We mould and assemble small plastic novelties and sell them through toy and joke shops.
Buyers keep asking for a robotic cockroach toy that scuttles over the floor by itself and startles people.

1. We plan to sell 1,000,000 a year.
2. At two metres it passes for a large live cockroach, with folded, veined wings, six spiny legs and two long antennae. The body is 60 to 80 mm long from face to wing tip, and its back is at most 28 mm above the floor.
3. With legs and antennae it drops into our existing tray, which is 135 x 85 x 40 mm inside.
4. It crawls forward at 100 mm/s or more on smooth, hard floors. It needs no steering.
5. Ready to play, it weighs at most 16 g.
6. It runs on 1.5 V, draws about 0.12 W while crawling, and crawls for half an hour on a fresh battery. The user can start and stop it without a tool.
7. It is for children of five and over, and has to pass EN 71-1 and EN 62115. The battery can be reached only with a tool, and whatever fastens it in stays with the toy when it is undone.
8. A pull or push of 70 N on the head or body neither breaks it nor opens it.
9. The legs and antennae bend under a finger and spring back.
10. Our presses run two-part tools without side cores. Assembly is by hand, with no step that needs adjusting or fitting by eye.

The designer's answer:

**What a 16 g insect asks for**

At the mass limit the toy weighs 0.016 × 9.81 = 0.16 N, so moving it takes very little force. The hard loads come from the child: 70 N on a head or wing is over 400 times the toy's weight. I therefore want a light drive inside a stiff box, with the thin insect parts soft and carrying nothing.

Positions below are in millimetres: x runs back from the face, z up from the floor.

**Scuttling without gears**

The first choice is between turning wheels or legs and shaking the body. At 100 mm/s a 6 mm wheel turns 100 / (π × 6) = 5.3 times a second. A small motor turns at 11,000 rpm, or 183 times a second, so wheels need about 35:1: several gears and axles. Shaking needs only an off-centre weight on the shaft, and it makes the body tremble like an insect.

I take a coreless vibration motor, 6 mm across and 10 mm long, bought with a tungsten weight. The weight is 0.4 g with its centre 0.65 mm off the axis, so at 1,152 rad/s it pulls with 0.0004 × 0.00065 × 1,152² = 0.35 N. That is over twice the toy's weight at the limit, enough to unload the feet in every turn. Lifting the weight from rest takes 0.0004 × 9.81 × 0.00065 = 0.0026 mN m, against 0.04 mN m at stall. The motor's own bearings carry the load.

**Twelve tufts that lean back**

Shaking gives travel only if the feet push one way more easily than the other. I use twelve tufts of black nylon filament, leaning 7° so that their tips trail. Each downward push bends them, and they throw the toy forward as they spring back. Moulded soft feet would also work, but they need a base to hold them in a 20 x 19 mm block that already houses the switch and two screw wells. A tuft needs only a 1.6 mm hole, 2.5 mm deep.

Two-part tools cannot core leaning holes in the belly, so these are drilled after moulding. The tufts are then set by machine on anchor wires and trimmed level. This adds a drilling and tufting station to the line. The brief has assembly by hand, so the client must still be asked to accept it or buy the work in.

The tips reach from about x = 25 to 43, and the centre of gravity has to fall between them or the toy sits on its mouth or tail. I estimate it at x = 35.5.

**One button cell, behind the motor**

An AAA cell would run far longer, but it weighs about 11 g and leaves 5 g for everything else. An LR44 weighs 1.9 g. It lies flat at x = 51, behind the tufts; the motor, the head and the antennae balance it from in front. The switch sits between motor and cell, and its lever comes out through the bristle block, 3.2 mm above the floor.

Two nickel-plated spring steel leaves, stamped from strip, touch the cell. The minus leaf presses on its cap with about 1.4 N, and the plus leaf on its side with about 0.65 N. With the door off, the minus leaf pushes the cell out past the other.

**A stiff box in a soft insect**

At a million a year every shaped plastic piece is injection moulded. The belly, inner cover, wing shell, neck shield and cell door are ABS, with walls of 0.9 to 1.0 mm on the shells. The belly is the chassis: mouth, bristle block and segmented abdomen in one piece. The cover closes it with two 1.7 x 6 screws from below.

Six separate legs would mean six million mouldings a year to sort and place. Instead all six grow from one TPE frame, which lies in the belly with the legs passing through open notches. The frame also has an arch over the motor. The cover squeezes this arch by 0.3 mm and so presses the can into its cradles, with about 10 N by my estimate. A loose motor would waste its shaking. The two antennae are one TPE piece, trapped by a hub in the neck.

**Keeping the head and wings on**

The front leg notches cut deep into the belly's flanks, so the flanks cannot carry the head. Two keels, 1 mm thick, run inside from the head to the rear motor cradle and take that load. A throat braces the jaw from behind. I estimate that the head gives way at about 76 N downward on the mouth, and the jaw at 90 N sideways and 105 N rearward. The first is only 9% above 70 N, too close for an estimate: the keels need a full stress sum, and more thickness if it falls short.

The wing shell is glued by five flat pegs. A 70 N lift at the wing tip, x = 69, levers about the middle pegs at x = 36.25 and puts 70 × 32.75 / 23.35 = 98 N on the two tail pegs. At 3.2 mm² each that is 15 MPa, against about 40 MPa for ABS. The same lift levers the cover about its front edge, x = 14, and pulls its two screws with 70 × 55 / 22 = 175 N in all. Three round pegs hold the neck shield, and a lift at the face levers mostly on the front one. That joint, the wing's glue and the screws' threads have still to be worked out for 70 N.

**A door that keeps its screw**

The cell door hooks in at the front and has one screw behind. The screw's waist is 1.15 mm across in a 1.35 mm hole, and its thread is 1.7 mm, so it cannot drop out. The waist is 4.6 mm long in a web up to 1.1 mm thick. It can slide about 3.5 mm, which just frees all 3.4 mm of thread with the door still shut.

**Wires and order of assembly**

Motor, switch and cell form one loop with three wires, 0.6 mm thick. They are soldered at both ends on a jig first, so no iron comes near the mouldings. The motor's leads pass through a slot in the cover, and the two wires to the contacts run under the rear bar of the leg frame, all away from the weight.

The contacts are staked to the tufted belly. Switch, motor and leg frame drop in from above, and the cover goes on and is screwed from below. The wing shell is glued on, then the antennae are laid in and the shield glued over them. Cell, door and door screw come last, from below. The cell is the only thing that the user replaces.

**Check against the brief**

1. Volume: moulding, stamping and machine tufting suit a million a year. Not costed.
2. Body: met, about 70 mm long (60 to 80 allowed), with its back at 25 mm (at most 28). Whether it passes for a live insect is to be tested with buyers.
3. Tray: met, at about 120 x 73 x 36 mm over claws and antenna tips, in 135 x 85 x 40 mm.
4. Speed: to be tested. I expect about 0.75 mm a turn, and 0.75 × 183 = 137 mm/s. Carpet will stop it.
5. Mass: to be weighed. Bought pieces take about 4.5 g, and my estimates for the whole run from 12 to 14 g.
6. Supply: 1.5 V and power met, 1.5 × 0.08 = 0.12 W running, with a short 0.18 W at the start. Start and stop met, by the switch. Half an hour is to be tested: 110 mAh / 80 mA gives 1.4 h on paper, but a button cell yields much less at this drain, and I expect little margin. If it runs short, an SR44 silver oxide cell fits the same pocket.
7. Safety standards: to be tested. Tool access is met. The screw cannot drop out, but it forms its own way in through the door, so whether it can be wound back out is to be tested too. If it can, the door's hole must be changed so that it takes no thread.
8. 70 N: to be tested. The weak spots are a downward load on the mouth and a lift at the wing tip, which pulls on the cover's two screws.
9. Soft parts: to be tested for spring-back. They are soft but not strong: 70 N on a 1.5 mm antenna is 40 MPa, which will probably tear it. Whether that load applies to antennae is a question for the client; if so, they must be thicker.
10. Tools: met, as no moulding needs a side core. Labour: not yet met. Machine tufting awaits the client's answer. Pegs, pockets and seats place every piece except the wires, which are laid in by hand and by eye. The brief rules that out, so the belly still needs clips for them.

One more weak spot: the lowest feet clear the floor by only about 0.4 mm. A leg that takes a set in the tray may drag and turn the toy, so the toes must be raised before tooling.

design.py (build123d, millimetres) builds the pieces and their assembly, and ends with product, the parts list, where each made piece names the folder of its shop programs. Its other words: bodies: what moves as one, the first standing still; joins: how the copies of a body hold; joints: a tree, each at 0 in the pose drawn; holds_by: the pair that keeps a setting, or hand, or load; flexible: thin and springy; stops: copies that meet at the end of a range; cables: drawn only; order: each copy with the way it comes from, and how far; show: about six seconds of the product at work; set: formed after fitting; flexes: a piece that bends as the hinge; limbs: a latch, tab or flap that bends as part of its piece; yearly: how many are made in a year; spec: the ratings, loads, sizes and flows of such a product; turn: leaves its place by turning; lead: screwed in along its way; drives: what moves each axis. Part 1 of 2:

FILE: design.py
import math
from functools import cache

from build123d import *


# The face is at x = 0 and the toy runs toward -x. The mouldings are built where they stand and are drawn along z.
PARTING = 14.2  # the belly's rim: cover and neck shield sit on it
DRAFT = 0.6  # degrees, on ribs and bosses
RIB, ROOT_R = 1.0, 0.3
PLAY, LEAD_IN = 0.2, 0.3  # the play of a peg or spigot, on its diameter

# Skins: rows of (x, half width, height of the crown or the keel); FULL is 2 for an elliptic section, more for a squarer one.
WING_ROWS = [(11, 8.3, 21.9), (14, 10.2, 22.7), (18, 12.4, 23.4), (23, 14.3, 23.9), (30, 15.5, 24.3), (37, 15.6, 24.6), (44, 14.5, 24.6), (50, 12.9, 24.2),
             (56, 10.7, 23.3), (62, 8, 21.6), (66, 5.6, 19.5), (68.3, 3.5, 17.5), (69.3, 1.9, 16.2), (69.7, 0.7, 15.1)]
WING_BASE, WING_FULL, WING_WALL = 13.6, 2.6, 0.9
WING_RIM = [(10, 15.4), (13, 16), (16.5, 17.9), (21, 17.3), (25, 17.2), (30, 17.2), (37, 17.1), (44, 16.7), (50, 16), (56, 15.2), (62, 14.6), (72, 14.4)]
SHIELD_ROWS = [(2, 2.4, 16.8), (2.9, 4.1, 18.8), (4, 5.5, 20), (5.8, 7.3, 21.2), (8, 8.8, 21.8), (10.2, 9.3, 22.1), (12, 8.8, 22.2), (13.5, 7.7, 22.1), (15.5, 5.6, 21.8)]
SHIELD_FULL, SHIELD_WALL, SHIELD_EDGE_R = 2.5, 0.9, 0.7
CROWN_ROWS = [(-0.3, 1.7, 16.2), (0.2, 2.8, 17.5), (0.9, 3.6, 18.4), (1.8, 3.9, 18.9), (2.8, 3.8, 18.7), (3.8, 3.3, 17.8), (4.6, 2.6, 16.4)]
EYE_ROWS, EYE_Y = [(0.7, 0.5, 15.8), (1.2, 1.3, 17.2), (2.3, 1.8, 18.1), (3.4, 1.3, 17.3), (3.9, 0.5, 15.9)], 2.6
BROW_ROWS = [(-0.7, 0.5, 15.2), (-0.45, 1.2, 16.6), (0, 1.5, 17.5), (0.7, 1.3, 18), (1.2, 0.8, 17.8)]
CROWN_FULL, EYE_FULL = 2.8, 2.4
BELLY_ROWS = [(3, 3, 12.6), (6, 4.8, 12.7), (10, 7, 12), (13.5, 9.4, 10.5), (18, 11.3, 8.5), (23, 12, 7.4), (30, 12.2, 7.1), (38, 12.1, 7.1), (44, 11.6, 7.1),
              (49, 10.7, 7.3), (54, 9.5, 7.9), (58, 8.1, 8.6), (62, 6.1, 9.7), (65, 3.8, 10.9), (66.8, 1.4, 12.4)]
BELLY_FULL, BELLY_WALL = 2.7, 1.0
COVER_ROWS = [(13, 7, 20.2), (17, 9.7, 20.7), (22, 11.5, 21.1), (30, 12.2, 21.4), (38, 12.1, 21.6), (44, 11.6, 21.8), (49, 10.7, 21.8), (54, 9.5, 21.5),
              (58, 8.1, 20.5), (62, 6.1, 19), (65, 3.8, 17.4), (66.8, 1.4, 15.8)]
COVER_FULL, COVER_WALL, COVER_FRONT = 2.4, 1.0, 14.3

# The V-shaped seam between neck shield and wings
SEAM_X, SEAM_SWEEP, SEAM_R, SEAM_GAP = 14.2, 13, 6, 0.3

# Veins: (x, degrees from the crown) at the root, the middle and the tip. The fan is the same on both wings; the left wing lies over the right.
VEIN_FAN = [((12, 45), (32, 39), (68, 38)), ((12, 55), (23, 56), (33, 76)), ((12, 65), (19, 66), (26, 76)), ((19, 48), (30, 57), (40, 78)),
            ((27, 47), (37, 57), (46, 79)), ((33, 47), (43, 58), (52, 80)), ((39, 47), (49, 59), (57, 82)), ((45, 47), (55, 58), (62, 83)),
            ((52, 46), (61, 55), (66.5, 78))]
VEINS_ON_TOP = [((12.5, -34), (27, -24), (39, 15)), ((13, -19), (19, -14), (27, -2)), ((29, -29), (48, -24), (68.3, -17)), ((34, -15), (50, -9), (68.3, 2)),
                ((38, -4), (47, 5), (57, 14)), ((12.5, 33), (20, 30), (29, 31))]
WING_EDGE = ((13, 2), (37, 24), (68.3, 20))
VEIN_WIDTH, VEIN_HEIGHT, EDGE_HEIGHT = 1.9, 0.2, 0.3

# Belly
SEGMENT_SEAMS, SEGMENT_RISE = [41.5, 45.4, 50.7, 55.1, 59.3, 62.9, 65.6], 0.45
THORAX_PLATE = [(31.1, -0.2), (32.2, 0.55), (33.8, 0.7), (35.4, -0.2)]  # x, rise: the bulge between the middle and hind legs
JAW = [(PARTING, 2.75, 3.05, 3.8), (12, 3, 2.7, 3.2), (10.4, 3.4, 2.15, 2.5), (9, 3.75, 1.6, 1.85)]  # z, x, half length, half width
MOUTH, MOUTH_R = [((9, 3.8, 1.45, 1.65), (7.4, 4.1, 1.2, 1.35)), ((7.4, 4.15, 1.05, 1.2), (6, 4.25, 0.45, 0.5))], 0.3
THROAT_ROWS = [(3.5, 2.6, 11.2), (6, 3, 11.1), (10, 3.2, 11.1), (13.5, 3, 11.2)]  # under the neck shield, from the jaw to the thorax
JAW_HOLLOW = (3.1, 1.9, 0.9, 10.6)  # x, radius at the rim and at the floor, floor
FORE_NOTCH = [(13.8, 15.6), (14.6, 12.4), (20, 11.1), (30.3, 10.6), (30.9, 15.6)]  # x, z
HIND_NOTCH = [(35.6, 15.6), (36, 9.8), (40.6, 9.8), (41.6, 15.6)]
NOTCH_R, NOTCH_FROM_Y = 1.9, 8.2
LIPS = [[(12.7, 15), (13.6, 11.7), (20.4, 10.2), (21.2, 15)], [(22.4, 15), (23.2, 9.8), (31, 9.6), (31.9, 15)], [(34.5, 15), (35, 8.9), (41.5, 8.9), (42.8, 15)]]
LIP_RISE, LIP_R, LIP_FROM_Y, LIP_STATIONS = 0.6, 2.6, 6.0, (11, 14, 17, 21, 26, 32, 38, 44)
BLOCK_X, BLOCK_Z, BLOCK_LENGTH, BLOCK_WIDTH, BLOCK_HEIGHT, BLOCK_R, BLOCK_DRAFT = 33, 6.0, 20, 19.2, 4.5, 1.2, 2
WELL_LENGTH, WELL_WIDTH, WELL_FLOOR = 17.6, 11.8, 7.2
KEEL_FRONT, KEEL_Y, KEEL_GAP = 6.0, 3.8, 0.2  # the gap keeps the keels off the saddle's feet

# Bristle tufts: two rows of six. Each hole is drilled at the rake; a straight tuft is anchored in it, and the tips are trimmed level.
TUFT_COUNT, TUFT_PITCH, TUFT_X, TUFT_Y = 6, 3.25, 33.2, 7.9
TUFT_HOLE, TUFT_DEPTH, TUFT_MOUTH, DRILL_POINT = 1.6, 2.5, 1.9, 118  # the folded bundle fills its hole without straining it
ANCHOR_LENGTH, ANCHOR_WIDTH, ANCHOR_HEIGHT = 2.1, 0.25, 1.2  # the flat wire in the fold bites 0.25 into each side of the hole
TUFT_RAKE, TUFT_SPLAY = 7, 1.3
STRAND_D, STRAND_RINGS = 0.3, [(0, 1), (0.33, 6), (0.66, 12)]
TUFT_TIP = TUFT_HOLE / 2 / math.tan(math.radians(DRILL_POINT / 2))
LEDGE_TOP = BLOCK_Z + TUFT_DEPTH + 1.1
TUFT_PLACES = [Location((TUFT_X + (i - (TUFT_COUNT - 1) / 2) * TUFT_PITCH, side * TUFT_Y, BLOCK_Z), (0, -TUFT_RAKE, 0)) for side in (-1, 1) for i in range(TUFT_COUNT)]
TUFT_AXIS = Plane(TUFT_PLACES[0]).z_dir  # into the holes

# Long legs, left side: root, knee, ankle and toe; thicknesses; the shin's bow; spines a side and their length; the foot's rings, as parts of its length
LEG_Z = 12.2
LEGS = [dict(joints=[(20.2, -6.6, LEG_Z), (11.2, -20.3, 16.2), (19.4, -24.2, 7.4), (23.6, -29, 3.7)], thigh=3.9, shin=1.7, foot=1.05, bow=0.2, spines=4, spine=1.9, claw=1.2,
             rings=[0.5]),
        dict(joints=[(30.4, -6.6, LEG_Z), (21.7, -19.9, 14.6), (32.9, -26.4, 4.4), (44.1, -34.7, 1)], thigh=3.3, shin=1.7, foot=1.2, bow=0.2, spines=4, spine=2.3, claw=1.7,
             rings=[0.38, 0.58, 0.66, 0.74]),
        dict(joints=[(37.4, -6.6, LEG_Z), (39.3, -19.2, 9.6), (59.6, -22.8, 3), (76.2, -32.6, 1)], thigh=3.7, shin=2.0, foot=1.15, bow=0.55, spines=5, spine=3.1, claw=1.7,
             rings=[0.36, 0.54, 0.61, 0.68])]
THIGH_DEPTH, RING_RISE, KNEE_BLEND = 2.2, 0.38, 2.8
SPINE_ROOT, SPINE_TIP, SPINE_ANGLE = 1.1, 0.3, 48
CLAW_ROOT, CLAW_TIP, CLAW_ANGLE = 0.8, 0.45, 48
RAIL_Y, RAIL_WIDTH, RAIL_DEPTH, RAIL_ENDS, CROSSBAR = 6.5, 3.0, 1.8, (18.6, 42.2), 1.6
RAIL_BOTTOM, RAIL_TOP = LEG_Z - RAIL_DEPTH / 2, LEG_Z + RAIL_DEPTH / 2

# Antennae: the left one, from the hub to the tip
HUB_X, HUB_D, HUB_DEPTH = 7.0, 5.4, 1.9
HUB_Z = PARTING + HUB_DEPTH / 2
ANTENNA = [(5.8, -1.2, HUB_Z), (3, -1.9, 15.2), (0, -2.7, 15.6), (-6, -4.4, 17.3), (-12, -5.9, 19.3), (-18, -7.4, 21.6), (-24, -9.6, 24.6), (-30, -12.3, 27.9),
           (-36, -15.3, 31.5), (-42.6, -18.8, 35.5)]
ANTENNA_D, SOCKET_WIDTH, SOCKET_TOP = 1.5, 1.9, 16.8

# The neck shield is glued on three pegs (x, y, top) of the belly: one through the antennae's hub, and one on a post in each keel
NECK_PEGS = [(HUB_X, 0, 19.6), (10.2, -4.6, 19.2), (10.2, 4.6, 19.2)]
PEG_D, POST_D, NECK_SEAT = 2.4, 3.2, PARTING + HUB_DEPTH
PEG_HOLE, PEG_BOSS_D = PEG_D + PLAY, PEG_D + PLAY + 2 * RIB

# Coreless vibration motor 0610 with its tungsten weight
MOTOR_X, MOTOR_Z, MOTOR_D, MOTOR_LENGTH, SHAFT_D = 21.5, 13.0, 6.0, 10.0, 0.8
WEIGHT_R, WEIGHT_LENGTH, WEIGHT_GAP = 1.9, 4.0, 1.3
MOTOR_RPM, MOTOR_STALL = 11000, 0.00004  # N m at stall; 0.4 g, 0.65 off the axis, shakes with 0.35 N, over twice the toy's weight
MOTOR_REAR = MOTOR_X + MOTOR_LENGTH
CRADLES, CRADLE_WIDTH, END_PLAY = [23.1, 29.8], 14.0, 0.15
SADDLE_X, SADDLE_WIDTH, SADDLE_WALL, SADDLE_SQUEEZE = 26.4, 3.0, 1.6, 0.3  # the squeezed saddle presses the can into its cradles with about 10 N
SADDLE_R = MOTOR_D / 2 + SADDLE_WALL

# Slide switch SS-12D00G4, whose lever stands 2.8 out of the block and 3.2 above the floor
SWITCH_X, SWITCH_LENGTH, SWITCH_WIDTH, SWITCH_HEIGHT, SWITCH_TRAVEL = 37.0, 8.5, 3.7, 3.5, 2.0
LEVER, LEVER_LENGTH, LEVER_PLAY, PIN_PITCH, PIN_LENGTH = 1.5, 4.0, 0.4, 2.5, 4.0
SWITCH_TOP, LEVER_OFF = WELL_FLOOR + SWITCH_HEIGHT, SWITCH_X - SWITCH_TRAVEL / 2
WIRE_D, WIRE_WAY, WIRE_WAY_TOP = 0.6, 1.7, 17.0  # the slot for pins and wires in the web that holds the switch down

# Thread-forming screws 1.7 x 6 for the cover, driven from below
SCREW_D, SCREW_LENGTH, SCREW_HEAD_D, SCREW_HEAD, SCREW_POINT = 1.7, 6.0, 3.2, 1.4, 1.36
PILOT_D, CLEAR_D, BOSS_D, HEAD_ROOM_D, TIP_ROOM = 1.35, 1.9, 3.5, 3.6, 0.7
COVER_SCREW_X, COVER_SCREW_Y, COVER_SCREW_Z = 36.25, 4.75, 9.8
COVER_SCREWS = [(COVER_SCREW_X, side * COVER_SCREW_Y) for side in (-1, 1)]
BOSS_END, TOWER_D, COLLAR_D = COVER_SCREW_Z + RIB, HEAD_ROOM_D + 2 * RIB, 4.8

# LR44 cell (IEC 60086), flat in a round pocket with its plus face on the door
CELL_X, CELL_Z, CELL_D, CELL_HEIGHT = 51.0, 10.2, 11.6, 5.4
POCKET_D, POCKET_ROOF = 12.0, CELL_Z + CELL_HEIGHT + 0.3
CELL_Y = (POCKET_D - CELL_D) / 2  # the rim contact holds it against the far wall
SLOT_WIDTH, SLOT_REAR, RIM_SLOT_WIDTH, RIM_SLOT_FLOOR = 4.0, 54.8, 2.8, 11.8  # room for the leaves; the long slot also takes the door's hook, or a fingernail

# The cell's door
SEAT_Z, SEAT_SLOPE = 9.55, 6.5  # the door's seat, under the cell's centre
DOOR_FRONT, DOOR_NOSE, DOOR_R, DOOR_END_R, DOOR_PLAY, DOOR_SWING_GAP = 43.6, 6.0, 6.8, 2.8, 0.2, 0.6
PAD_D, DISH_DEPTH = 10.6, 0.9  # the level ring on which the cell lies, and the dish inside it
HOOK_Z, HOOK_REACH, HOOK_DEPTH, HOOK_POST, HOOK_PLAY = 8.5, 0.8, 1.2, 1.4, 0.15

# Its captive screw, 1.7 x 8. With the door shut the whole thread backs out of the pilot into a relief, while the waist slides in the door
DOOR_SCREW_X, DOOR_SCREW_Z, DOOR_SCREW_LENGTH, DOOR_BOSS_D = 59.6, 9.5, 8.0, 4.1
WAFER_HEAD, WAFER_PITCH, WAFER_POINT, WAIST_D, WAIST_LENGTH = 0.7, 0.75, 0.7, 1.15, 4.6
PILOT_Z, DOOR_BOSS_TOP = DOOR_SCREW_Z + WAIST_LENGTH, DOOR_SCREW_Z + DOOR_SCREW_LENGTH
RELIEF_D, FUNNEL_D, FUNNEL_BACK, FUNNEL_Z, FUNNEL_TOP = 2.1, 3.8, 0.6, 10.4, 12.8  # the funnel lies behind the axis, where the point lands as the door swings shut

# The wing shell's glued pegs (x, y, end): one over the weight, one in the top of each screw boss, and one to each side of the door screw's boss.
# They are flat, so that they bear a side load and leave no sink in the wing
BLADE_THICK, BLADE_WIDTH, BLADE_R, SOCKET_FLOOR = 1.3, 2.6, 0.5, 1.2
WING_PEG_END, TAIL_PEG_END, TAIL_PEG_Y = 17.7, PARTING + SOCKET_FLOOR, (DOOR_BOSS_D + BLADE_WIDTH + PLAY) / 2 + RIB + PLAY
WING_PEGS = [(19, 0, WING_PEG_END), *[(x, y, WING_PEG_END) for x, y in COVER_SCREWS], *[(DOOR_SCREW_X, side * TAIL_PEG_Y, TAIL_PEG_END) for side in (-1, 1)]]

# Cell contacts, drawn as they sit; each heel is bent "free" degrees further. The minus leaf presses on the cap with 1.4 N and has 1.4 of travel.
# The plus leaf presses on the can with 0.65 N, 0.6 from its edge, so the minus leaf pushes the cell past it and out when the door is off
CAP_LEAF = dict(strip=0.15, width=3.0, heel=10.5, free=11, length=7.0, nose=45, tip=0.8, stud=2.8, tail=1)
RIM_LEAF = dict(strip=0.1, width=2.0, heel=94, free=11, length=3.4, nose=52, tip=1.8, stud=2.2, tail=-1)
STRIP_R, FOOT_WIDTH, FOOT_NECK, STUD_HOLE, EYE_D, EYE_FROM_STUD, EYE_LAND = 0.6, 2.6, 0.3, 1.5, 0.8, 2.8, 0.9
STUD_FROM_BEND, STUD_D, STUD_HEAD_D, STUD_HEAD, PIER = FOOT_NECK + FOOT_WIDTH / 2, 1.4, 2.6, 0.65, 1.6
CAP_HEEL = Vector(45.4, 0, POCKET_ROOF + RIB)
RIM_HEEL = Vector(CELL_X, CELL_Y - CELL_D / 2 + STRIP_R + RIM_LEAF["length"] * math.cos(math.radians(RIM_LEAF["heel"])), 18.4)
CAP_PLACE, RIM_PLACE = Location(CAP_HEEL, (0, 0, 90)), Location(RIM_HEEL)

# How far the soft pieces bend as the toy runs, in degrees, and where the long legs bend
TUFT_FLEX, QUIVER, HIP_Y = 7, 4, 13.5

LOW = (Align.CENTER, Align.CENTER, Align.MIN)
HIGH = (Align.CENTER, Align.CENTER, Align.MAX)
ACROSS = Plane.XZ  # sketches of (x, z), extruded across the body


def level(z):
    return Plane.XY.offset(z)


def lean(height, degrees=DRAFT):
    return height * math.tan(math.radians(degrees))


def arch(x, half, base, crown, full):
    """A body's section at x: half a superellipse that leans in by 2 degrees from its base."""
    slant = min(lean(abs(crown - base), 2), half / 3)
    turns = [k * math.pi / 200 for k in range(201)]
    rises = [math.sin(t) ** (2 / full) if 0 < k < 200 else 0 for k, t in enumerate(turns)]
    fine = Wire.make_polygon([(x, (half - slant * r) * math.copysign(abs(math.cos(t)) ** (2 / full), math.cos(t)), base + (crown - base) * r)
                              for t, r in zip(turns, rises)], close=False)
    points = fine.positions([k / 12 for k in range(13)])
    ways = [Vector(0, -slant, way * (crown - base)).normalized() * (fine.length / 12) for way in (1, -1)]
    return Wire([Edge.make_spline(points, ways, parameters=list(range(13)), scale=False), Edge.make_line(points[-1], points[0])])


def stations(rows, count):
    """Rows at even steps along the smooth line through the given ones."""
    return [tuple(p) for p in Edge.make_spline([Vector(r) for r in rows]).positions([k / (count - 1) for k in range(count)])]


def row_at(rows, x):
    return min(stations(rows, 600), key=lambda r: abs(r[0] - x))


def inset(rows, base, wall):
    """The rows of the room inside a wall, as a ball of that radius rolls along it."""
    fine, side, room = stations(rows, 600), math.copysign(1, rows[0][2] - base), []
    for x, _, _ in fine:
        near = [(r, math.sqrt(wall ** 2 - (r[0] - x) ** 2)) for r in fine if abs(r[0] - x) < wall]
        half, high = min(r[1] - s for r, s in near), min(side * (r[2] - base) - s for r, s in near)
        if fine[0][0] + wall < x < fine[-1][0] - wall and half > 0.8 and high > 0.5:
            room.append((x, half, base + side * high))
    return [room[round(k * (len(room) - 1) / 23)] for k in range(24)]


def hull(rows, full, wall=0.0, base=PARTING, count=24):
    """A smooth solid through the rows, flat at base. With a wall it is the room inside, which runs past the base."""
    side = math.copysign(1, rows[0][2] - base)
    rows = inset(rows, base, wall) if wall else rows
    solid = Solid.make_loft([arch(x, half, base - side * 0.3, crown, full) for x, half, crown in stations(rows, count)])
    return solid.split(level(base - side * (0.2 if wall else 0)), Keep.TOP if side > 0 else Keep.BOTTOM)


def swollen(places):
    """Rows that stand proud of the belly's by the given (x, rise)."""
    return [(x, row_at(BELLY_ROWS, x)[1] + rise, row_at(BELLY_ROWS, x)[2] - rise) for x, rise in places]


def rib(x, y, length, width, root, tip):
    """A drafted rib that has its length and width at its tip."""
    grow = 2 * lean(abs(tip - root))
    foot = Plane((x, y, root), x_dir=(1, 0, 0), z_dir=(0, 0, tip - root))
    return Solid.extrude_taper(Face.make_rect(length + grow, width + grow, foot), (0, 0, tip - root), DRAFT)


def boss(x, y, d, root, tip):
    """A drafted boss, peg or cored hole that has its diameter at its tip."""
    return Solid.make_cone(d / 2 + lean(abs(tip - root)), d / 2, abs(tip - root), Plane((x, y, root), z_dir=(0, 0, tip - root)))


def blade(x, y, grow, root, tip):
    """A drafted flat peg with round edges, or, grown by this much across, its socket or the socket's boss."""
    solid = rib(x, y, BLADE_THICK + grow, BLADE_WIDTH + grow, root, tip)
    return solid.fillet(BLADE_R + grow / 2, solid.edges().group_by(Axis.Z)[1])


def with_lead_in(solid, tip, size=LEAD_IN):
    return solid.chamfer(size, None, solid.edges().filter_by_position(Axis.Z, tip - 0.01, tip + 0.01))


def spigot(x, y, d, root, tip, size=LEAD_IN):
    """A boss with a lead-in round its tip."""
    return with_lead_in(boss(x, y, d, root, tip), tip, size)


def height_at(skin, x, y):
    return max(point.Z for point, _ in skin.find_intersection_points(Axis((x, y, PARTING), (0, 0, 1))))


def lead_in(x, y, z, d, into, size=LEAD_IN):
    """The chamfer at the mouth of a hole that goes up (1) or down (-1) from z."""
    return Solid.make_cone(d / 2 + size, d / 2 - 0.1, size + 0.1, Plane((x, y, z), z_dir=(0, 0, into)))


def notch(outline, radius, start=NOTCH_FROM_Y, reach=30):
    """An outline in (x, z), rounded below, that runs out through both flanks."""
    with BuildPart() as tool:
        with BuildSketch(ACROSS.offset(start)) as sketch:
            Polygon(*outline, align=None)
            fillet([v for v in sketch.vertices() if v.Y < PARTING], radius)
        extrude(amount=reach, dir=(0, -1, 0))
        mirror(about=Plane.XZ)
    return tool.part


def seam(side):
    """All that lies behind (1) or ahead of (-1) one edge of the seam; the gap opens upward."""
    back = lean(20, SEAM_SWEEP)
    with BuildPart() as tool:
        for z in (PARTING - 1, 30):
            x = SEAM_X - side * (SEAM_GAP / 2 + lean(z - PARTING, 1))
            with BuildSketch(level(z)) as sketch:
                Polygon((x, 0), (x - back, 20), (x + side * 20, 20), (x + side * 20, -20), (x - back, -20), align=None)
                fillet([v for v in sketch.vertices() if abs(v.Y) < 1], SEAM_R)
        loft(ruled=True)
    return tool.part


def vein(skin, path, height=VEIN_HEIGHT):
    """A low ridge that follows the skin and sinks into it at both ends."""
    degrees_a_mm, half_depth, steps = 5, 0.4, 12
    spots = []
    for p in Edge.make_spline([Vector(x, angle / degrees_a_mm) for x, angle in path]).positions([k / steps for k in range(steps + 1)]):
        way = Vector(0, 0, 1).rotate(Axis.X, -p.Y * degrees_a_mm)
        spots.append(max(skin.find_intersection_points(Axis((p.X, 0, WING_BASE + 0.5), way)), key=lambda hit: hit[0].dot(way)))
    line, sections = Edge.make_spline([point for point, _ in spots]), []
    for k, (point, normal) in enumerate(spots):
        swell, along = 1 - abs(2 * k / steps - 1) ** 4, line % (k / steps)
        centre = point + normal * (height * swell - 0.06 * (1 - swell) - half_depth)
        place = Plane(centre, x_dir=along * normal.dot(along) - normal, z_dir=along)
        sections.append(Wire([Edge.make_ellipse(half_depth, VEIN_WIDTH / 2 * (0.55 + 0.45 * swell), place)]))
    return Solid.make_loft(sections)


def under_wing_rim(lift=0.0, reach=20):
    with BuildPart() as tool:
        with BuildSketch(ACROSS):
            with BuildLine():
                edge = Spline([(x, z + lift) for x, z in WING_RIM])
                Polyline(edge @ 1, (120, WING_RIM[-1][1] + lift), (120, -20), (-40, -20), (-40, WING_RIM[0][1] + lift), edge @ 0)
            make_face()
        extrude(amount=reach, both=True)
    return tool.part


def wing_body(wall=0.0):
    return hull(WING_ROWS, WING_FULL, wall, WING_BASE)


def make_wing_shell():
    """Both wings as one veined dome of tinted resin."""
    skin = wing_body()
    with BuildPart() as wing:
        add(skin)
        fan = [vein(skin, [(x, side * angle) for x, angle in path]) for path in VEIN_FAN for side in (-1, 1)]
        add(fan + [vein(skin, path) for path in VEINS_ON_TOP] + [vein(skin, WING_EDGE, EDGE_HEIGHT)])
        add(wing_body(WING_WALL), mode=Mode.SUBTRACT)
        add(under_wing_rim(), mode=Mode.SUBTRACT)
        add(seam(-1), mode=Mode.SUBTRACT)
        within = wing_body(WING_WALL / 2)
        for x, y, end in WING_PEGS:
            add(with_lead_in(blade(x, y, 0, 26, end), end) & within)
            fillet(wing.edges(Select.NEW), ROOT_R)
    return wing.part


def antenna_sockets(reach=8.0):
    """Two arches, open below, by which the antennae leave the head."""
    inner, outer = Vector(ANTENNA[0]), Vector(ANTENNA[2])
    way = Vector(outer.X - inner.X, outer.Y - inner.Y, 0).normalized()
    r = SOCKET_WIDTH / 2
    with BuildPart() as tool:
        with BuildSketch(Plane((inner.X, inner.Y, 0), x_dir=Vector(0, 0, 1).cross(way), z_dir=way)):
            with BuildLine():
                top = ThreePointArc((-r, SOCKET_TOP - r + 0.05), (0, SOCKET_TOP), (r, SOCKET_TOP - r + 0.05))
                Polyline(top @ 1, (r + 0.1, PARTING - 0.1), (-r - 0.1, PARTING - 0.1), top @ 0)
            make_face()
        extrude(amount=reach, dir=way)
        mirror(about=Plane.XZ)
    return tool.part


@cache
def shield_body(wall=0.0):
    return hull(SHIELD_ROWS, SHIELD_FULL, wall, count=16)


def make_neck_shield():
    with BuildPart() as shield:
        add(shield_body())
        add(seam(1), mode=Mode.SUBTRACT)
        fillet([e for e in shield.edges(Select.NEW) if e.bounding_box().max.Z > PARTING + 0.5], SHIELD_EDGE_R)
        # Crown of the head, brow and eyes
        add(hull(CROWN_ROWS, CROWN_FULL, count=10))
        add(hull(BROW_ROWS, EYE_FULL, count=9))
        with Locations((0, -EYE_Y), (0, EYE_Y)):
            add(hull(EYE_ROWS, EYE_FULL, count=9))
        add(shield_body(SHIELD_WALL), mode=Mode.SUBTRACT)
        add(antenna_sockets(), mode=Mode.SUBTRACT)
        # Sockets for the belly's pegs; the middle one holds the antennae's hub down, and the others stand on the posts
        for x, y, _ in NECK_PEGS:
            add(boss(x, y, PEG_BOSS_D, 23, NECK_SEAT) & shield_body(SHIELD_WALL / 2))
            fillet(shield.edges(Select.NEW), ROOT_R)
            add(boss(x, y, PEG_HOLE - 0.1, PARTING, 23) & shield_body(SHIELD_WALL), mode=Mode.SUBTRACT)
            add(lead_in(x, y, NECK_SEAT, PEG_HOLE, 1, 0.2), mode=Mode.SUBTRACT)
    return shield.part


def make_antennae():
    """Both antennae on one hub, which is trapped in the neck."""
    with BuildPart() as antennae:
        with BuildLine():
            path = Spline(ANTENNA)
        with BuildSketch(Plane(path @ 0, z_dir=path % 0)):
            Circle(ANTENNA_D / 2)
        sweep()
        fillet(antennae.faces().sort_by(Axis.X)[0].edges(), ANTENNA_D / 2 - 0.1)
        mirror(about=Plane.XZ)
        with Locations((HUB_X, 0, HUB_Z)):
            Cylinder(HUB_D / 2, HUB_DEPTH)
            Cylinder(PEG_HOLE / 2, HUB_DEPTH, mode=Mode.SUBTRACT)
        add(lead_in(HUB_X, 0, PARTING, PEG_HOLE, 1), mode=Mode.SUBTRACT)
    return antennae.part


def limb_plane(at, along):
    """Square to the leg, with x level across it."""
    return Plane(at, x_dir=along.cross(Vector(0, 0, 1)), z_dir=along)


def shin_line(leg):
    knee, ankle = map(Vector, leg["joints"][1:3])
    return Edge.make_three_point_arc(knee, (knee + ankle) / 2 - limb_plane(knee, ankle - knee).x_dir * leg["bow"], ankle)


def thorns(place, length, root, tip, angle):
    """A pair of cones that lean toward the toe, one to each side of the leg."""
    ways = [place.z_dir.rotate(Axis((0, 0, 0), place.y_dir), side * angle) for side in (-1, 1)]
    return [Solid.make_cone(root / 2, tip / 2, length - 0.3, Plane(place.origin + way * 0.3, x_dir=place.y_dir, z_dir=way)) for way in ways]


def long_leg(leg):
    root, knee, ankle, toe = map(Vector, leg["joints"])
    thigh, shin, foot, line = leg["thigh"], leg["shin"], leg["foot"], shin_line(leg)
    foot_length, foot_at = (toe - ankle).length, limb_plane(ankle, toe - ankle)
    with BuildPart() as limb:
        # Thigh
        for part, width, depth in [(0, 2.2, 1.4), (0.15, 0.9 * thigh, THIGH_DEPTH - 0.3), (0.35, thigh, THIGH_DEPTH), (0.65, 0.66 * thigh, THIGH_DEPTH - 0.2), (1, shin + 0.1, shin)]:
            with BuildSketch(limb_plane(root + (knee - root) * part, knee - root)):
                Ellipse(width / 2, depth / 2)
        loft()
        with Locations(knee):
            Sphere(shin / 2 + 0.12)
        # A blend in the crook of the knee
        down, part = (knee - root).normalized(), KNEE_BLEND / line.length
        crook = Edge.make_spline([knee - down * KNEE_BLEND, line @ part], [down, line % part])
        for at in (0, 0.25, 0.5, 0.75, 1):
            with BuildSketch(limb_plane(crook @ at, crook % at)):
                Circle(0.4 * shin)
        loft()
        # Shin, with two rows of spines
        for part, d in [(0, shin), (0.5, shin - 0.05), (1, foot + 0.3)]:
            with BuildSketch(limb_plane(line @ part, line % part)):
                Circle(d / 2)
        loft()
        for k in range(leg["spines"]):
            part = 0.1 + 0.72 * k / (leg["spines"] - 1)
            add(thorns(limb_plane(line @ part, line % part), leg["spine"], SPINE_ROOT, SPINE_TIP, SPINE_ANGLE))
        with Locations(ankle):
            Sphere(foot / 2 + 0.22)
        # Foot, with its rings and claws
        with BuildSketch(Plane(ankle, x_dir=foot_at.y_dir, z_dir=foot_at.y_dir.cross(foot_at.z_dir))):
            r, outline = foot / 2, [(0, 0), (foot / 2 + 0.1, 0)]
            for at in (part * foot_length for part in leg["rings"]):
                rise = RING_RISE * (1 if len(outline) > 2 else 0.7)
                outline += [(r, at - 0.6), (r + rise, at), (r + rise, at + 0.2), (r, at + 0.4)]
            Polygon(*outline, (r, foot_length + 0.2), (0, foot_length + 0.4), align=None)
        revolve(axis=Axis(ankle, foot_at.z_dir))
        add(thorns(foot_at.offset(foot_length - 0.2), leg["claw"] + 0.1, CLAW_ROOT, CLAW_TIP, CLAW_ANGLE))
    return limb.part


def make_leg_frame():
    """Six legs on a soft frame, with two eyes for the cover's screw bosses and a saddle over the motor."""
    front, rear = RAIL_ENDS
    with BuildPart() as frame:
        for leg in LEGS:
            add(long_leg(leg))
        mirror(about=Plane.XZ)
        with BuildSketch(level(LEG_Z)):
            with Locations([((front + rear) / 2, side * RAIL_Y) for side in (-1, 1)]):
                RectangleRounded(rear - front, RAIL_WIDTH, 1.0)
            with Locations((rear - CROSSBAR / 2, 0)):
                Rectangle(CROSSBAR, 2 * RAIL_Y)
            with Locations(COVER_SCREWS):
                Circle(TOWER_D / 2)
        extrude(amount=RAIL_DEPTH / 2, both=True)
        with Locations([(x, y, LEG_Z) for x, y in COVER_SCREWS]):
            Cylinder((BOSS_D + PLAY) / 2, 2 * RAIL_DEPTH, mode=Mode.SUBTRACT)
        with BuildSketch(Plane.YZ.offset(SADDLE_X)):
            with Locations((0, MOTOR_Z)):
                Circle(SADDLE_R)
                Rectangle(2 * SADDLE_R, SADDLE_R, align=(Align.CENTER, Align.MAX), mode=Mode.SUBTRACT)
            with Locations((0, LEG_Z)):
                Rectangle(2 * RAIL_Y, RAIL_DEPTH)
            with Locations((0, MOTOR_Z)):
                Circle(MOTOR_D / 2, mode=Mode.SUBTRACT)
                Trapezoid(MOTOR_D + 2 * lean(2, 6), 2, 90 - 6, align=(Align.CENTER, Align.MAX), mode=Mode.SUBTRACT)
        extrude(amount=SADDLE_WIDTH / 2, both=True)
    return frame.part


def belly_body(wall=0.0):
    return hull(BELLY_ROWS, BELLY_FULL, wall, count=28)


@cache
def belly_skin():
    with BuildPart() as skin:
        add(belly_body())
        for front, rear in zip(SEGMENT_SEAMS, SEGMENT_SEAMS[1:]):
            places = [(front - 0.1, -0.2), (front + 0.3 * (rear - front), SEGMENT_RISE * 0.6), (front + 0.68 * (rear - front), SEGMENT_RISE), (rear - 0.15, -0.2)]
            add(hull(swollen(places), BELLY_FULL, count=7))
    return skin.part


def seat_plane(lift=0.0):
    slope = math.radians(SEAT_SLOPE)
    return Plane((CELL_X, 0, SEAT_Z + lift), x_dir=(math.cos(slope), 0, math.sin(slope)), z_dir=(-math.sin(slope), 0, math.cos(slope)))


def door_room(grow, lift=0.0, front=DOOR_FRONT):
    """The door's outline, grown at the sides and rear, from below the belly up to the seat: a straight nose, a round under the cell and an ear for the screw."""
    centre, ear, nose = Vector(CELL_X, 0), Vector(DOOR_SCREW_X, 0), Vector(front, DOOR_NOSE / 2 + grow)
    big, small = Vector(DOOR_R + grow, 0), Vector(DOOR_END_R + grow, 0)
    fore = math.degrees(math.atan2(nose.Y, front - CELL_X) - math.acos(big.X / (nose - centre).length))
    aft = math.degrees(math.acos((DOOR_R - DOOR_END_R) / (DOOR_SCREW_X - CELL_X)))
    with BuildPart() as room:
        with BuildSketch(level(BLOCK_Z - 1)):
            with BuildLine():
                end = ThreePointArc(*[ear + small.rotate(Axis.Z, angle) for angle in (-aft, 0, aft)])
                for side in (-1, 1):
                    flank = ThreePointArc(*[centre + big.rotate(Axis.Z, side * angle) for angle in (aft, (aft + fore) / 2, fore)])
                    Line(end @ ((side + 1) / 2), flank @ 0)
                    Line(flank @ 1, (front, side * nose.Y))
                Line((front, -nose.Y), nose)
            make_face()
        extrude(amount=8, dir=(0, 0, 1))
        split(bisect_by=seat_plane(lift), keep=Keep.BOTTOM)
    return room.part


def cell_pocket(grow=0.0):
    return boss(CELL_X, 0, POCKET_D + 2 * grow, SEAT_Z - 1.5, POCKET_ROOF + grow)


def door_screw_way():
    """A funnel, the relief that takes the thread as the screw backs out, and the pilot."""
    with BuildPart() as way:
        for x, z, d in [(DOOR_SCREW_X + FUNNEL_BACK, FUNNEL_Z - 0.3, FUNNEL_D), (DOOR_SCREW_X, FUNNEL_TOP, RELIEF_D + 0.05), (DOOR_SCREW_X, PILOT_Z - 0.4, RELIEF_D),
                        (DOOR_SCREW_X, PILOT_Z, PILOT_D), (DOOR_SCREW_X, DOOR_BOSS_TOP, PILOT_D - 0.05)]:
            with BuildSketch(level(z)):
                with Locations((x, 0)):
                    Circle(d / 2)
        loft(ruled=True)
    return way.part


def tuft_hole():
    """A drilled and countersunk hole; the origin is its mouth."""
    r, mouth = TUFT_HOLE / 2, TUFT_MOUTH / 2
    with BuildPart() as hole:
        with BuildSketch(Plane.XZ):
            Polygon((0, -0.5), (mouth, -0.5), (mouth, 0), (r, mouth - r), (r, TUFT_DEPTH), (0, TUFT_DEPTH + TUFT_TIP), align=None)
        revolve(axis=Axis.Z)
    return hole.part


def foot_point(leaf, place, along):
    """A point on the centre line of a contact's foot, on its upper face."""
    return (place * Pos(along, STUD_FROM_BEND, leaf["strip"])).position


def jaw_hollow(grow=0.0):
    x, top, bottom, floor = JAW_HOLLOW
    return Solid.make_cone(bottom + grow, top + grow, PARTING + 0.1 - floor + grow, Plane((x, 0, floor - grow)))


def belly_fittings():
    """Ribs, bosses and pockets on the belly's floor"""
    cradle_top, root = MOTOR_Z - 0.4, WELL_FLOOR - 0.4
    with BuildPart() as fittings:
        # Two keels carry the head and the cover's front, wall in the weight, and run on under the saddle to the rear cradle
        for side in (-1, 1):
            add(rib((KEEL_FRONT + CRADLES[1]) / 2, side * KEEL_Y, CRADLES[1] - KEEL_FRONT, RIB, root, NECK_SEAT))
        with BuildSketch(ACROSS):
            Polygon((COVER_FRONT - 4, NECK_SEAT + 1), (COVER_FRONT - 0.3, PARTING), (CRADLES[0] - RIB / 2, PARTING), (SADDLE_X - SADDLE_WIDTH / 2 - KEEL_GAP, RAIL_BOTTOM - KEEL_GAP),
                    (MOTOR_REAR, RAIL_BOTTOM - KEEL_GAP), (MOTOR_REAR, NECK_SEAT + 1), align=None)
        extrude(amount=KEEL_Y + RIB, both=True, mode=Mode.SUBTRACT)
        # Posts for the neck shield's outer pegs
        for x, y, _ in NECK_PEGS[1:]:
            add(boss(x, y, POST_D, root, NECK_SEAT))
        # The motor's front stop stays 0.6 clear of the weight
        add(rib(MOTOR_X - END_PLAY - RIB / 2, 0, RIB, 2 * KEEL_Y, root, cradle_top))
        with Locations((MOTOR_X, 0, MOTOR_Z)):
            Cylinder(WEIGHT_R + 0.6, 3 * RIB, rotation=(0, 90, 0), mode=Mode.SUBTRACT)
        # Solid ledges for the tuft holes
        for side in (-1, 1):
            add(rib(BLOCK_X, side * (WELL_WIDTH / 2 + 2.4), BLOCK_LENGTH - 0.8, 5, root, LEDGE_TOP))
        # Motor cradles, stepped down to carry the leg frame's rails
        for x in CRADLES:
            add(rib(x, 0, RIB, CRADLE_WIDTH, root, cradle_top))
            for side in (-1, 1):
                add(rib(x, side * RAIL_Y, 2 * RIB, RAIL_WIDTH + 0.6, MOTOR_Z, RAIL_BOTTOM), mode=Mode.SUBTRACT)
        # Screw towers, on which the leg frame's eyes lie
        for x, y in COVER_SCREWS:
            add(boss(x, y, TOWER_D, root, RAIL_BOTTOM))
        # Switch pocket; its front wall is the motor's rear stop
        add(rib(SWITCH_X, 0, SWITCH_LENGTH + 2 * RIB + 0.1, SWITCH_WIDTH + 2 * RIB + 0.3, root, WELL_FLOOR + 3))
        add(rib(MOTOR_REAR + END_PLAY + RIB / 2, 0, RIB, 3, root, MOTOR_Z - 1.8))
        # Frame over the door, and two piers for the minus contact
        add(door_room(DOOR_PLAY + RIB, RIB + 0.1, BLOCK_X + WELL_LENGTH / 2 - 0.1))
        for side in (-1, 1):
            add(rib(CAP_HEEL.X - (FOOT_NECK + FOOT_WIDTH) / 2, side * (CAP_LEAF["stud"] - 0.1), FOOT_NECK + FOOT_WIDTH, PIER + 0.2, root, CAP_HEEL.Z))
    return fittings.part


@cache
def belly_moulding():
    """The chassis: mouth, thorax, bristle block and segmented abdomen, without its tuft holes and studs."""
    fittings = belly_fittings()
    with BuildPart() as belly:
        add(belly_skin())
        # A raised rim round each leg's notch, and the plate between the middle and hind legs
        proud = hull(swollen([(x, LIP_RISE) for x in LIP_STATIONS]), BELLY_FULL, count=12)
        for outline in LIPS:
            add(proud & notch(outline, LIP_R, LIP_FROM_Y))
        add(hull(swollen(THORAX_PLATE), BELLY_FULL, count=7))
        # Lower head and mouth
        for sections in [JAW, *MOUTH]:
            for z, x, length, width in sections:
                with BuildSketch(level(z)):
                    with Locations((x, 0)):
                        Ellipse(length, width)
            loft()
        fillet(belly.edges().group_by(Axis.Z)[0], MOUTH_R)
        # The throat braces the jaw against a knock on the mouth
        add(hull(THROAT_ROWS, BELLY_FULL, count=9))
        # Bristle block
        with BuildSketch(level(BLOCK_Z + BLOCK_HEIGHT)):
            with Locations((BLOCK_X, 0)):
                RectangleRounded(BLOCK_LENGTH + 2 * lean(BLOCK_HEIGHT, BLOCK_DRAFT), BLOCK_WIDTH + 2 * lean(BLOCK_HEIGHT, BLOCK_DRAFT), BLOCK_R)
        extrude(amount=-BLOCK_HEIGHT, taper=BLOCK_DRAFT)
        # The room inside, less its fittings
        room = belly_body(BELLY_WALL) + rib(BLOCK_X, 0, WELL_LENGTH, WELL_WIDTH, LEDGE_TOP + 1, WELL_FLOOR)
        add(room - fittings, mode=Mode.SUBTRACT)
        add(fittings.split(level(PARTING - 0.1)))
        add(jaw_hollow(), mode=Mode.SUBTRACT)
        for outline in (FORE_NOTCH, HIND_NOTCH):
            add(notch(outline, NOTCH_R), mode=Mode.SUBTRACT)
        # Motor seat, 6 across
        with Locations((MOTOR_X + MOTOR_LENGTH / 2, 0, MOTOR_Z)):
            Cylinder(MOTOR_D / 2, MOTOR_LENGTH - 1, rotation=(0, 90, 0), mode=Mode.SUBTRACT)
        # Switch seat and the slot for its lever
        add(rib(SWITCH_X, 0, SWITCH_LENGTH + PLAY, SWITCH_WIDTH + PLAY, WELL_FLOOR + 5, WELL_FLOOR), mode=Mode.SUBTRACT)
        with Locations((SWITCH_X, 0, WELL_FLOOR)):
            Box(LEVER + SWITCH_TRAVEL + 2 * LEVER_PLAY, LEVER + 2 * LEVER_PLAY, 2, align=HIGH, mode=Mode.SUBTRACT)
        # Wells for the cover's screws, and the recesses that pilot its bosses
        for x, y in COVER_SCREWS:
            add(boss(x, y, HEAD_ROOM_D, BLOCK_Z, COVER_SCREW_Z), mode=Mode.SUBTRACT)
            with Locations((x, y, BOSS_END)):
                Cylinder(CLEAR_D / 2, RIB, align=HIGH, mode=Mode.SUBTRACT)
                Cylinder((BOSS_D + PLAY) / 2, RIB, align=LOW, mode=Mode.SUBTRACT)
        # Cell pocket, with a pier on its roof for the plus contact, and the door screw's boss
        add(boss(CELL_X, 0, POCKET_D + 2 * RIB + 0.1, SEAT_Z - 0.5, POCKET_ROOF + RIB))
        add(rib(CELL_X, RIM_HEEL.Y + FOOT_NECK + FOOT_WIDTH / 2 + 0.3, 2 * RIM_LEAF["stud"] + PIER, FOOT_WIDTH + 0.6, POCKET_ROOF + RIB / 2, RIM_HEEL.Z))
        add(boss(DOOR_SCREW_X + FUNNEL_BACK, 0, FUNNEL_D + RIB, FUNNEL_Z + RIB / 2, FUNNEL_TOP))
        add(spigot(DOOR_SCREW_X, 0, DOOR_BOSS_D, FUNNEL_Z + RIB / 2, DOOR_BOSS_TOP))
        add([cell_pocket(), door_room(DOOR_PLAY), door_screw_way()], mode=Mode.SUBTRACT)
        # Slots for the leaves; the long one's floor is the ledge for the door's hook
        slot_front = DOOR_FRONT - HOOK_REACH - 2 * DOOR_PLAY
        add(rib((slot_front + SLOT_REAR) / 2, 0, SLOT_REAR - slot_front, SLOT_WIDTH, RIM_HEEL.Z + 1, HOOK_Z), mode=Mode.SUBTRACT)
        add(rib(CELL_X, -POCKET_D / 3, RIM_SLOT_WIDTH, 2 * POCKET_D / 3, RIM_HEEL.Z + 1, RIM_SLOT_FLOOR), mode=Mode.SUBTRACT)
        # Pad and pegs for the antennae and the neck shield
        add(boss(HUB_X, 0, HUB_D - 1.2, PARTING - 1.2, PARTING))
        add(spigot(HUB_X, 0, PEG_D - 0.05, PARTING, NECK_PEGS[0][2]))
        fillet(belly.edges(Select.LAST).filter_by(GeomType.CIRCLE).sort_by(Axis.Z)[0], ROOT_R)
        for x, y, top in NECK_PEGS[1:]:
            add(spigot(x, y, PEG_D - 0.05, NECK_SEAT, top))
    return belly.part


def make_belly(drilled=True, staked=True):
    """It leaves the mould with its bristle block solid and its four studs straight."""
    with BuildPart() as belly:
        add(belly_moulding())
        # Two studs for each contact
        for leaf, place in ((CAP_LEAF, CAP_PLACE), (RIM_LEAF, RIM_PLACE)):
            with Locations([foot_point(leaf, place, side * leaf["stud"]) for side in (-1, 1)]):
                Cylinder(STUD_D / 2, leaf["strip"], align=HIGH)
                if staked:
                    Cylinder(STUD_HEAD_D / 2, STUD_HEAD, align=LOW)
                else:
                    Cylinder(STUD_D / 2, STUD_HEAD * (STUD_HEAD_D / STUD_D) ** 2, align=LOW)
        # Tuft holes, at the rake
        if drilled:
            with Locations(TUFT_PLACES):
                add(tuft_hole(), mode=Mode.SUBTRACT)
    return belly.part


def cover_body(wall=0.0):
    return hull(COVER_ROWS, COVER_FULL, wall).split(Plane((COVER_FRONT + wall, 0, PARTING), z_dir=(1, 0, -lean(1, 2))))


def cover_relief():
    """Room for the front and middle thighs, which rise past the belly's rim."""
    with BuildPart() as tool:
        with BuildSketch(ACROSS.offset(CRADLE_WIDTH / 2 + 0.5)):
            Polygon((COVER_FRONT + 0.8, PARTING - 0.1), (COVER_FRONT + 1.6, PARTING + 1), (29, PARTING + 1), (30.6, PARTING - 0.1), align=None)
        extrude(amount=30, dir=(0, -1, 0))
        mirror(about=Plane.XZ)
    return tool.part


def make_inner_cover():
    """The inner cover clamps motor, switch and leg frame, and carries the wing shell"""
    skin, above = cover_body(), 24
    with BuildPart() as fittings:
        # An arch squeezes the saddle onto the motor and stands on the leg frame's rails
        add(rib(SADDLE_X, 0, RIB, CRADLE_WIDTH, above, RAIL_TOP))
        add(rib(SADDLE_X, 0, 3, 2 * SADDLE_R + 0.4, RAIL_BOTTOM, MOTOR_Z + SADDLE_R - SADDLE_SQUEEZE), mode=Mode.SUBTRACT)
        # A web between the screw bosses stands on both edges of the switch, astride its pins and the wires
        add(rib(COVER_SCREW_X, 0, RIB, 2 * COVER_SCREW_Y, above, RAIL_TOP))
        add(rib(COVER_SCREW_X, 0, RIB - 2 * lean(RAIL_TOP - SWITCH_TOP), SWITCH_WIDTH, RAIL_TOP, SWITCH_TOP))
        add(rib(COVER_SCREW_X, 0, 2 * RIB, WIRE_WAY - 2 * lean(WIRE_WAY_TOP - SWITCH_TOP), SWITCH_TOP - 0.1, WIRE_WAY_TOP), mode=Mode.SUBTRACT)
        # Screw bosses go through the leg frame's eyes, and their collars hold these down
        for x, y in COVER_SCREWS:
            add(boss(x, y, COLLAR_D, above, RAIL_TOP))
            add(spigot(x, y, BOSS_D, RAIL_TOP, BOSS_END, 0.2))
        # Bosses for the wing shell's other pegs; the two at the tail flank the door screw's boss, and keep the tail in line
        for x, y, end in WING_PEGS:
            if (x, y) not in COVER_SCREWS:
                add(blade(x, y, PLAY + 2 * RIB, above, end - SOCKET_FLOOR))
    with BuildPart() as cover:
        add(skin)
        add(fittings.part.split(level(PARTING + 0.1), Keep.BOTTOM))
        add(cover_body(COVER_WALL) - fittings.part, mode=Mode.SUBTRACT)
        ceiling = max(cover.faces(), key=lambda face: len(face.inner_wires()))
        fillet([edge for root in ceiling.inner_wires() for edge in root.edges()], ROOT_R)
        add(cover_relief(), mode=Mode.SUBTRACT)
        for x, y in COVER_SCREWS:
            add(boss(x, y, PILOT_D - 0.05, BOSS_END, COVER_SCREW_Z + SCREW_LENGTH + TIP_ROOM), mode=Mode.SUBTRACT)
            add(lead_in(x, y, BOSS_END, PILOT_D, 1, 0.2), mode=Mode.SUBTRACT)
        # Sockets for the wing shell's pegs
        for x, y, end in WING_PEGS:
            add(blade(x, y, PLAY, above, end), mode=Mode.SUBTRACT)
            with BuildSketch(level(height_at(skin, x, y) - 2 * LEAD_IN)):
                with Locations((x, y)):
                    RectangleRounded(BLADE_THICK, BLADE_WIDTH, BLADE_R)
            extrude(amount=3, taper=-20, mode=Mode.SUBTRACT)
    return cover.part


def door_pad(d, depth, draft=DRAFT):
    """A round with a level top at the cell's face, and a floor that slopes with the door's seat."""
    height = CELL_Z - BLOCK_Z
    return Solid.make_cone(d / 2 + lean(height, draft), d / 2, height, Plane((CELL_X, 0, BLOCK_Z))).split(seat_plane(-depth))


def make_cell_door():
    """Cut from the belly's skin, with a hook in front, a level ring under the cell and one captive screw behind"""
    front = DOOR_FRONT + DOOR_SWING_GAP
    with BuildPart() as door:
        add(belly_skin())
        add(door_room(0, front=front), mode=Mode.INTERSECT)
        add(door_pad(PAD_D, 0.1))
        dish = door_pad(PAD_D - 2 * RIB, DISH_DEPTH, -DRAFT)
        add(dish.fillet(ROOT_R, [dish.edges().sort_by(Axis.Z)[0]]), mode=Mode.SUBTRACT)
        with BuildSketch(ACROSS):
            foot, under, top = HOOK_Z - 0.5, HOOK_Z + HOOK_PLAY, HOOK_Z + HOOK_PLAY + HOOK_DEPTH
            tip, back = DOOR_FRONT - HOOK_REACH, front + HOOK_POST
            Polygon((front, foot), (back + 0.1, foot), (back, top - 0.7), (back - 0.7, top), (tip, top), (tip, under + 0.2), (tip + 0.2, under), (front, under), align=None)
        extrude(amount=SLOT_WIDTH / 2 - DOOR_PLAY, both=True)
        with Locations((DOOR_SCREW_X, 0, DOOR_SCREW_Z)):
            Cylinder(HEAD_ROOM_D / 2, 3, align=HIGH, mode=Mode.SUBTRACT)
            Cylinder((WAIST_D + PLAY) / 2, 6, mode=Mode.SUBTRACT)
    return door.part


def foot_ends(leaf):
    """Along a contact's foot: its short end, its solder eye and the end of its tail."""
    eye = leaf["stud"] + EYE_FROM_STUD
    return [leaf["tail"] * x for x in (-leaf["stud"] - STUD_HEAD_D / 2, eye, eye + EYE_LAND)]


def leaf_contact(leaf):
    """A foot with two stud holes and a solder tail, and a leaf that bends down at its heel and back at its nose. The origin is under the heel."""
    strip, (short, eye, tail) = leaf["strip"], foot_ends(leaf)
    with BuildPart() as contact:
        with BuildSketch(Plane.YZ):
            with BuildLine():
                neck = Line((FOOT_NECK + 0.3, strip / 2), (0, strip / 2))
                heel = JernArc(neck @ 1, neck % 1, STRIP_R + strip / 2, leaf["heel"])
                blade = Line(heel @ 1, heel @ 1 + (heel % 1) * leaf["length"])
                nose = JernArc(blade @ 1, blade % 1, STRIP_R + strip / 2, -leaf["nose"])
                Line(nose @ 1, nose @ 1 + (nose % 1) * leaf["tip"])
            trace(line_width=strip)
        extrude(amount=leaf["width"] / 2, both=True)
        with BuildSketch():
            with Locations(((short + tail) / 2, STUD_FROM_BEND)):
                Rectangle(abs(tail - short), FOOT_WIDTH)
            with Locations([(side * leaf["stud"], STUD_FROM_BEND) for side in (-1, 1)]):
                Circle(STUD_HOLE / 2, mode=Mode.SUBTRACT)
            with Locations((eye, STUD_FROM_BEND)):
                Circle(EYE_D / 2, mode=Mode.SUBTRACT)
        extrude(amount=strip)
    return contact.part


def make_cell_contact():
    """Minus: it presses the cell onto the door, and pushes it out when the door is off"""
    return leaf_contact(CAP_LEAF)

def make_rim_contact():
    """Plus: it hangs beside the can, and its flared tip leads the cell in"""
    return leaf_contact(RIM_LEAF)


def make_bristle_tuft():
    """Straight nylon filaments along their hole, whose mouth is the origin."""
    floor = Plane(Rot(0, TUFT_RAKE, 0) * Pos(0, 0, -BLOCK_Z))
    with BuildPart() as tuft:
        Cylinder(TUFT_HOLE / 2, TUFT_DEPTH, align=LOW)
        with Locations((0, 0, TUFT_DEPTH - 0.5)):
            Box(ANCHOR_LENGTH, ANCHOR_WIDTH, ANCHOR_HEIGHT, align=HIGH)
        for radius, count in STRAND_RINGS:
            for k in range(count):
                start = Vector(radius, 0, 0).rotate(Axis.Z, 360 * k / count)
                length = BLOCK_Z + (-0.35 if radius > 0.5 and k % 3 == 1 else 0.5)
                way = start * (TUFT_SPLAY - 1) + Vector(0, 0, -BLOCK_Z)
                add(Solid.extrude(Face(Wire.make_circle(STRAND_D / 2, Plane(start))), way * (length / BLOCK_Z)))
        split(bisect_by=floor)
    return tuft.part


def make_motor_case():
    """Can, front bush, fixed magnet and end cap; the axis is x and the can's front face is at 0."""
    r, bore, end = MOTOR_D / 2, SHAFT_D / 2 + 0.03, MOTOR_LENGTH
    with BuildPart() as case:
        with BuildSketch():
            Polygon((-0.8, bore), (-0.8, 0.9), (0, 0.9), (0, r - 0.3), (0.3, r), (end, r), (end, 0), (end - 0.6, 0), (end - 0.6, 1), (end - 1.8, 1), (end - 1.8, r - 0.25),
                    (0.4, r - 0.25), (0.4, 1), (1, 1), (1, 2), (6.6, 2), (6.6, bore), align=None)
        revolve(axis=Axis.X)
    return case.part


def make_motor_rotor():
    """Shaft, hollow winding and commutator."""
    shaft, nose = SHAFT_D / 2, -WEIGHT_GAP - WEIGHT_LENGTH
    with BuildPart() as rotor:
        with BuildSketch():
            Polygon((nose, 0), (nose, shaft), (6.7, shaft), (6.7, 1), (7, 1), (7, 2.2), (1.2, 2.2), (1.2, 2.55), (7.8, 2.55), (7.8, 0.6), (MOTOR_LENGTH - 0.7, 0.6),
                    (MOTOR_LENGTH - 0.7, 0), align=None)
        revolve(axis=Axis.X)
    return rotor.part


def make_eccentric_weight():
    """A half-round sector, staked on the shaft by the motor's maker."""
    with BuildPart() as weight:
        with BuildSketch(Plane.YZ.offset(-WEIGHT_GAP - WEIGHT_LENGTH)):
            Circle(WEIGHT_R)
            Rectangle(2 * WEIGHT_R, WEIGHT_R, align=(Align.CENTER, Align.MIN), mode=Mode.SUBTRACT)
            RectangleRounded(1.6, 1.5, 0.3)
            Circle(SHAFT_D / 2, mode=Mode.SUBTRACT)
        extrude(amount=WEIGHT_LENGTH)
    return weight.part


def make_switch_case():
    """The lever's face is at z = 0 and the three pins point up."""
    with BuildPart() as case:
        Box(SWITCH_LENGTH, SWITCH_WIDTH, SWITCH_HEIGHT, align=LOW)
        Box(LEVER + SWITCH_TRAVEL, LEVER + 0.1, 0.3, align=LOW, mode=Mode.SUBTRACT)
        with Locations((0, 0, 0.3)):
            Box(LEVER + 2 * SWITCH_TRAVEL + 1.6, 2.6, 1.6, align=LOW, mode=Mode.SUBTRACT)
        with Locations((0, 0, SWITCH_HEIGHT)):
            with GridLocations(PIN_PITCH, 0, 3, 1):
                Box(0.3, 0.5, PIN_LENGTH, align=LOW)
    return case.part


def make_switch_lever():
    with BuildPart() as lever:
        Box(LEVER, LEVER, LEVER_LENGTH, align=HIGH)
        chamfer(lever.edges().group_by(Axis.Z)[0], 0.2)
        Box(LEVER, LEVER, 0.4, align=LOW)
        with Locations((0, 0, 0.35)):
            Box(LEVER + SWITCH_TRAVEL + 1.4, 2.5, 1.5, align=LOW)
    return lever.part


def make_cell():
    """LR44: the plus face is at z = 0."""
    with BuildPart() as cell:
        Cylinder(CELL_D / 2, CELL_HEIGHT - 0.4, align=LOW)
        fillet(cell.edges().filter_by(GeomType.CIRCLE), 0.4)
        Cylinder(4.4, CELL_HEIGHT, align=LOW)
        fillet(cell.edges().group_by(Axis.Z)[-1], 0.25)
    return cell.part


def cross_head_screw(length, point, shank, head, recess):
    """shank runs from the point up to the head, and head on from its rim to its top."""
    top = head[-1][1]
    with BuildPart() as screw:
        with BuildSketch(Plane.XZ):
            Polygon((0, -length), (0.15, -length), (SCREW_D / 2, point - length), *shank, (SCREW_HEAD_D / 2, 0), *head, (0, top), align=None)
        revolve(axis=Axis.Z)
        with BuildSketch(level(top)):
            Rectangle(1.7, 0.4)
            Rectangle(0.4, 1.7)
        extrude(amount=-recess, mode=Mode.SUBTRACT)
    return screw.part


def make_cover_screw():
    return cross_head_screw(SCREW_LENGTH, SCREW_POINT, [(SCREW_D / 2, 0)], [(SCREW_HEAD_D / 2, 0.82), (1.1, SCREW_HEAD)], 0.8)


def make_door_screw():
    """A wafer head, and a long waist that turns and slides in the door while the thread cannot drop out of it."""
    shank = [(SCREW_D / 2, -WAIST_LENGTH), (WAIST_D / 2, -WAIST_LENGTH), (WAIST_D / 2, 0)]
    return cross_head_screw(DOOR_SCREW_LENGTH, WAFER_POINT, shank, [(SCREW_HEAD_D / 2, 0.4), (1.3, WAFER_HEAD)], 0.5)


if __name__ == "__main__":
    tuft, screw = make_bristle_tuft(), make_cover_screw()
    motor_place = Location((MOTOR_X, 0, MOTOR_Z))
    assembly = Compound(children=[
        Location() * make_belly(),  # Belly-1
        Location() * make_inner_cover(),  # Inner cover-1
        Location() * make_wing_shell(),  # Wing shell-1
        Location() * make_neck_shield(),  # Neck shield-1
        Location() * make_antennae(),  # Antennae-1
        Location() * make_leg_frame(),  # Leg frame-1
        Location() * make_cell_door(),  # Cell door-1
        *[Location(place) * tuft for place in TUFT_PLACES],  # Bristle tuft
        motor_place * make_motor_case(),  # Motor case-1
        motor_place * make_motor_rotor(),  # Motor rotor-1
        motor_place * make_eccentric_weight(),  # Eccentric weight-1
        Location((SWITCH_X, 0, WELL_FLOOR)) * make_switch_case(),  # Switch case-1
        Location((LEVER_OFF, 0, WELL_FLOOR)) * make_switch_lever(),  # Switch lever-1
        Location((CELL_X, CELL_Y, CELL_Z)) * make_cell(),  # Cell-1
        Location(CAP_PLACE) * make_cell_contact(),  # Cell contact-1
        Location(RIM_PLACE) * make_rim_contact(),  # Rim contact-1
        *[Location((x, y, COVER_SCREW_Z), (180, 0, 0)) * screw for x, y in COVER_SCREWS],  # Cover screw
        Location((DOOR_SCREW_X, 0, DOOR_SCREW_Z), (180, 0, 0)) * make_door_screw(),  # Door screw-1
    ])

TUFTS = [f"Bristle tuft-{k + 1}" for k in range(len(TUFT_PLACES))]
MOTOR = "coreless vibration motor 0610, 1.5 V 80 mA, 11000 rpm, with tungsten weight"
SWITCH = "slide switch SS-12D00G4, SPDT, 0.3 A"
UP, DOWN = [0, 0, 1], [0, 0, -1]
RED_BROWN = "#6e1f26 plastic"
SIDES = [("left", -1), ("right", 1)]


def wire(colour, *points):
    return {"d": WIRE_D, "finish": f"{colour} plastic", "through": [["body", list(at), list(way)] for at, way in points]}


def under_crossbar(side):
    return [((39.7, side * 2.4, 11.6), (0.5, side, -0.6)), ((41.4, side * 4.5, 10.5), (1, side * 0.9, 0)), ((43.6, side * 6, 12.6), (0.2, side * 0.1, 1))]


def shake(half_turns):
    down = half_turns % 2
    return {"motor": 180 * half_turns, **{f"tuft {k + 1}": TUFT_FLEX * down for k in range(len(TUFTS))},
            "left legs": QUIVER * down, "right legs": QUIVER * down, "left antenna": QUIVER * (2 * down - 1), "right antenna": QUIVER * (1 - 2 * down)}


product = {
    "name": "Robotic cockroach toy",
    "yearly": 1000000,
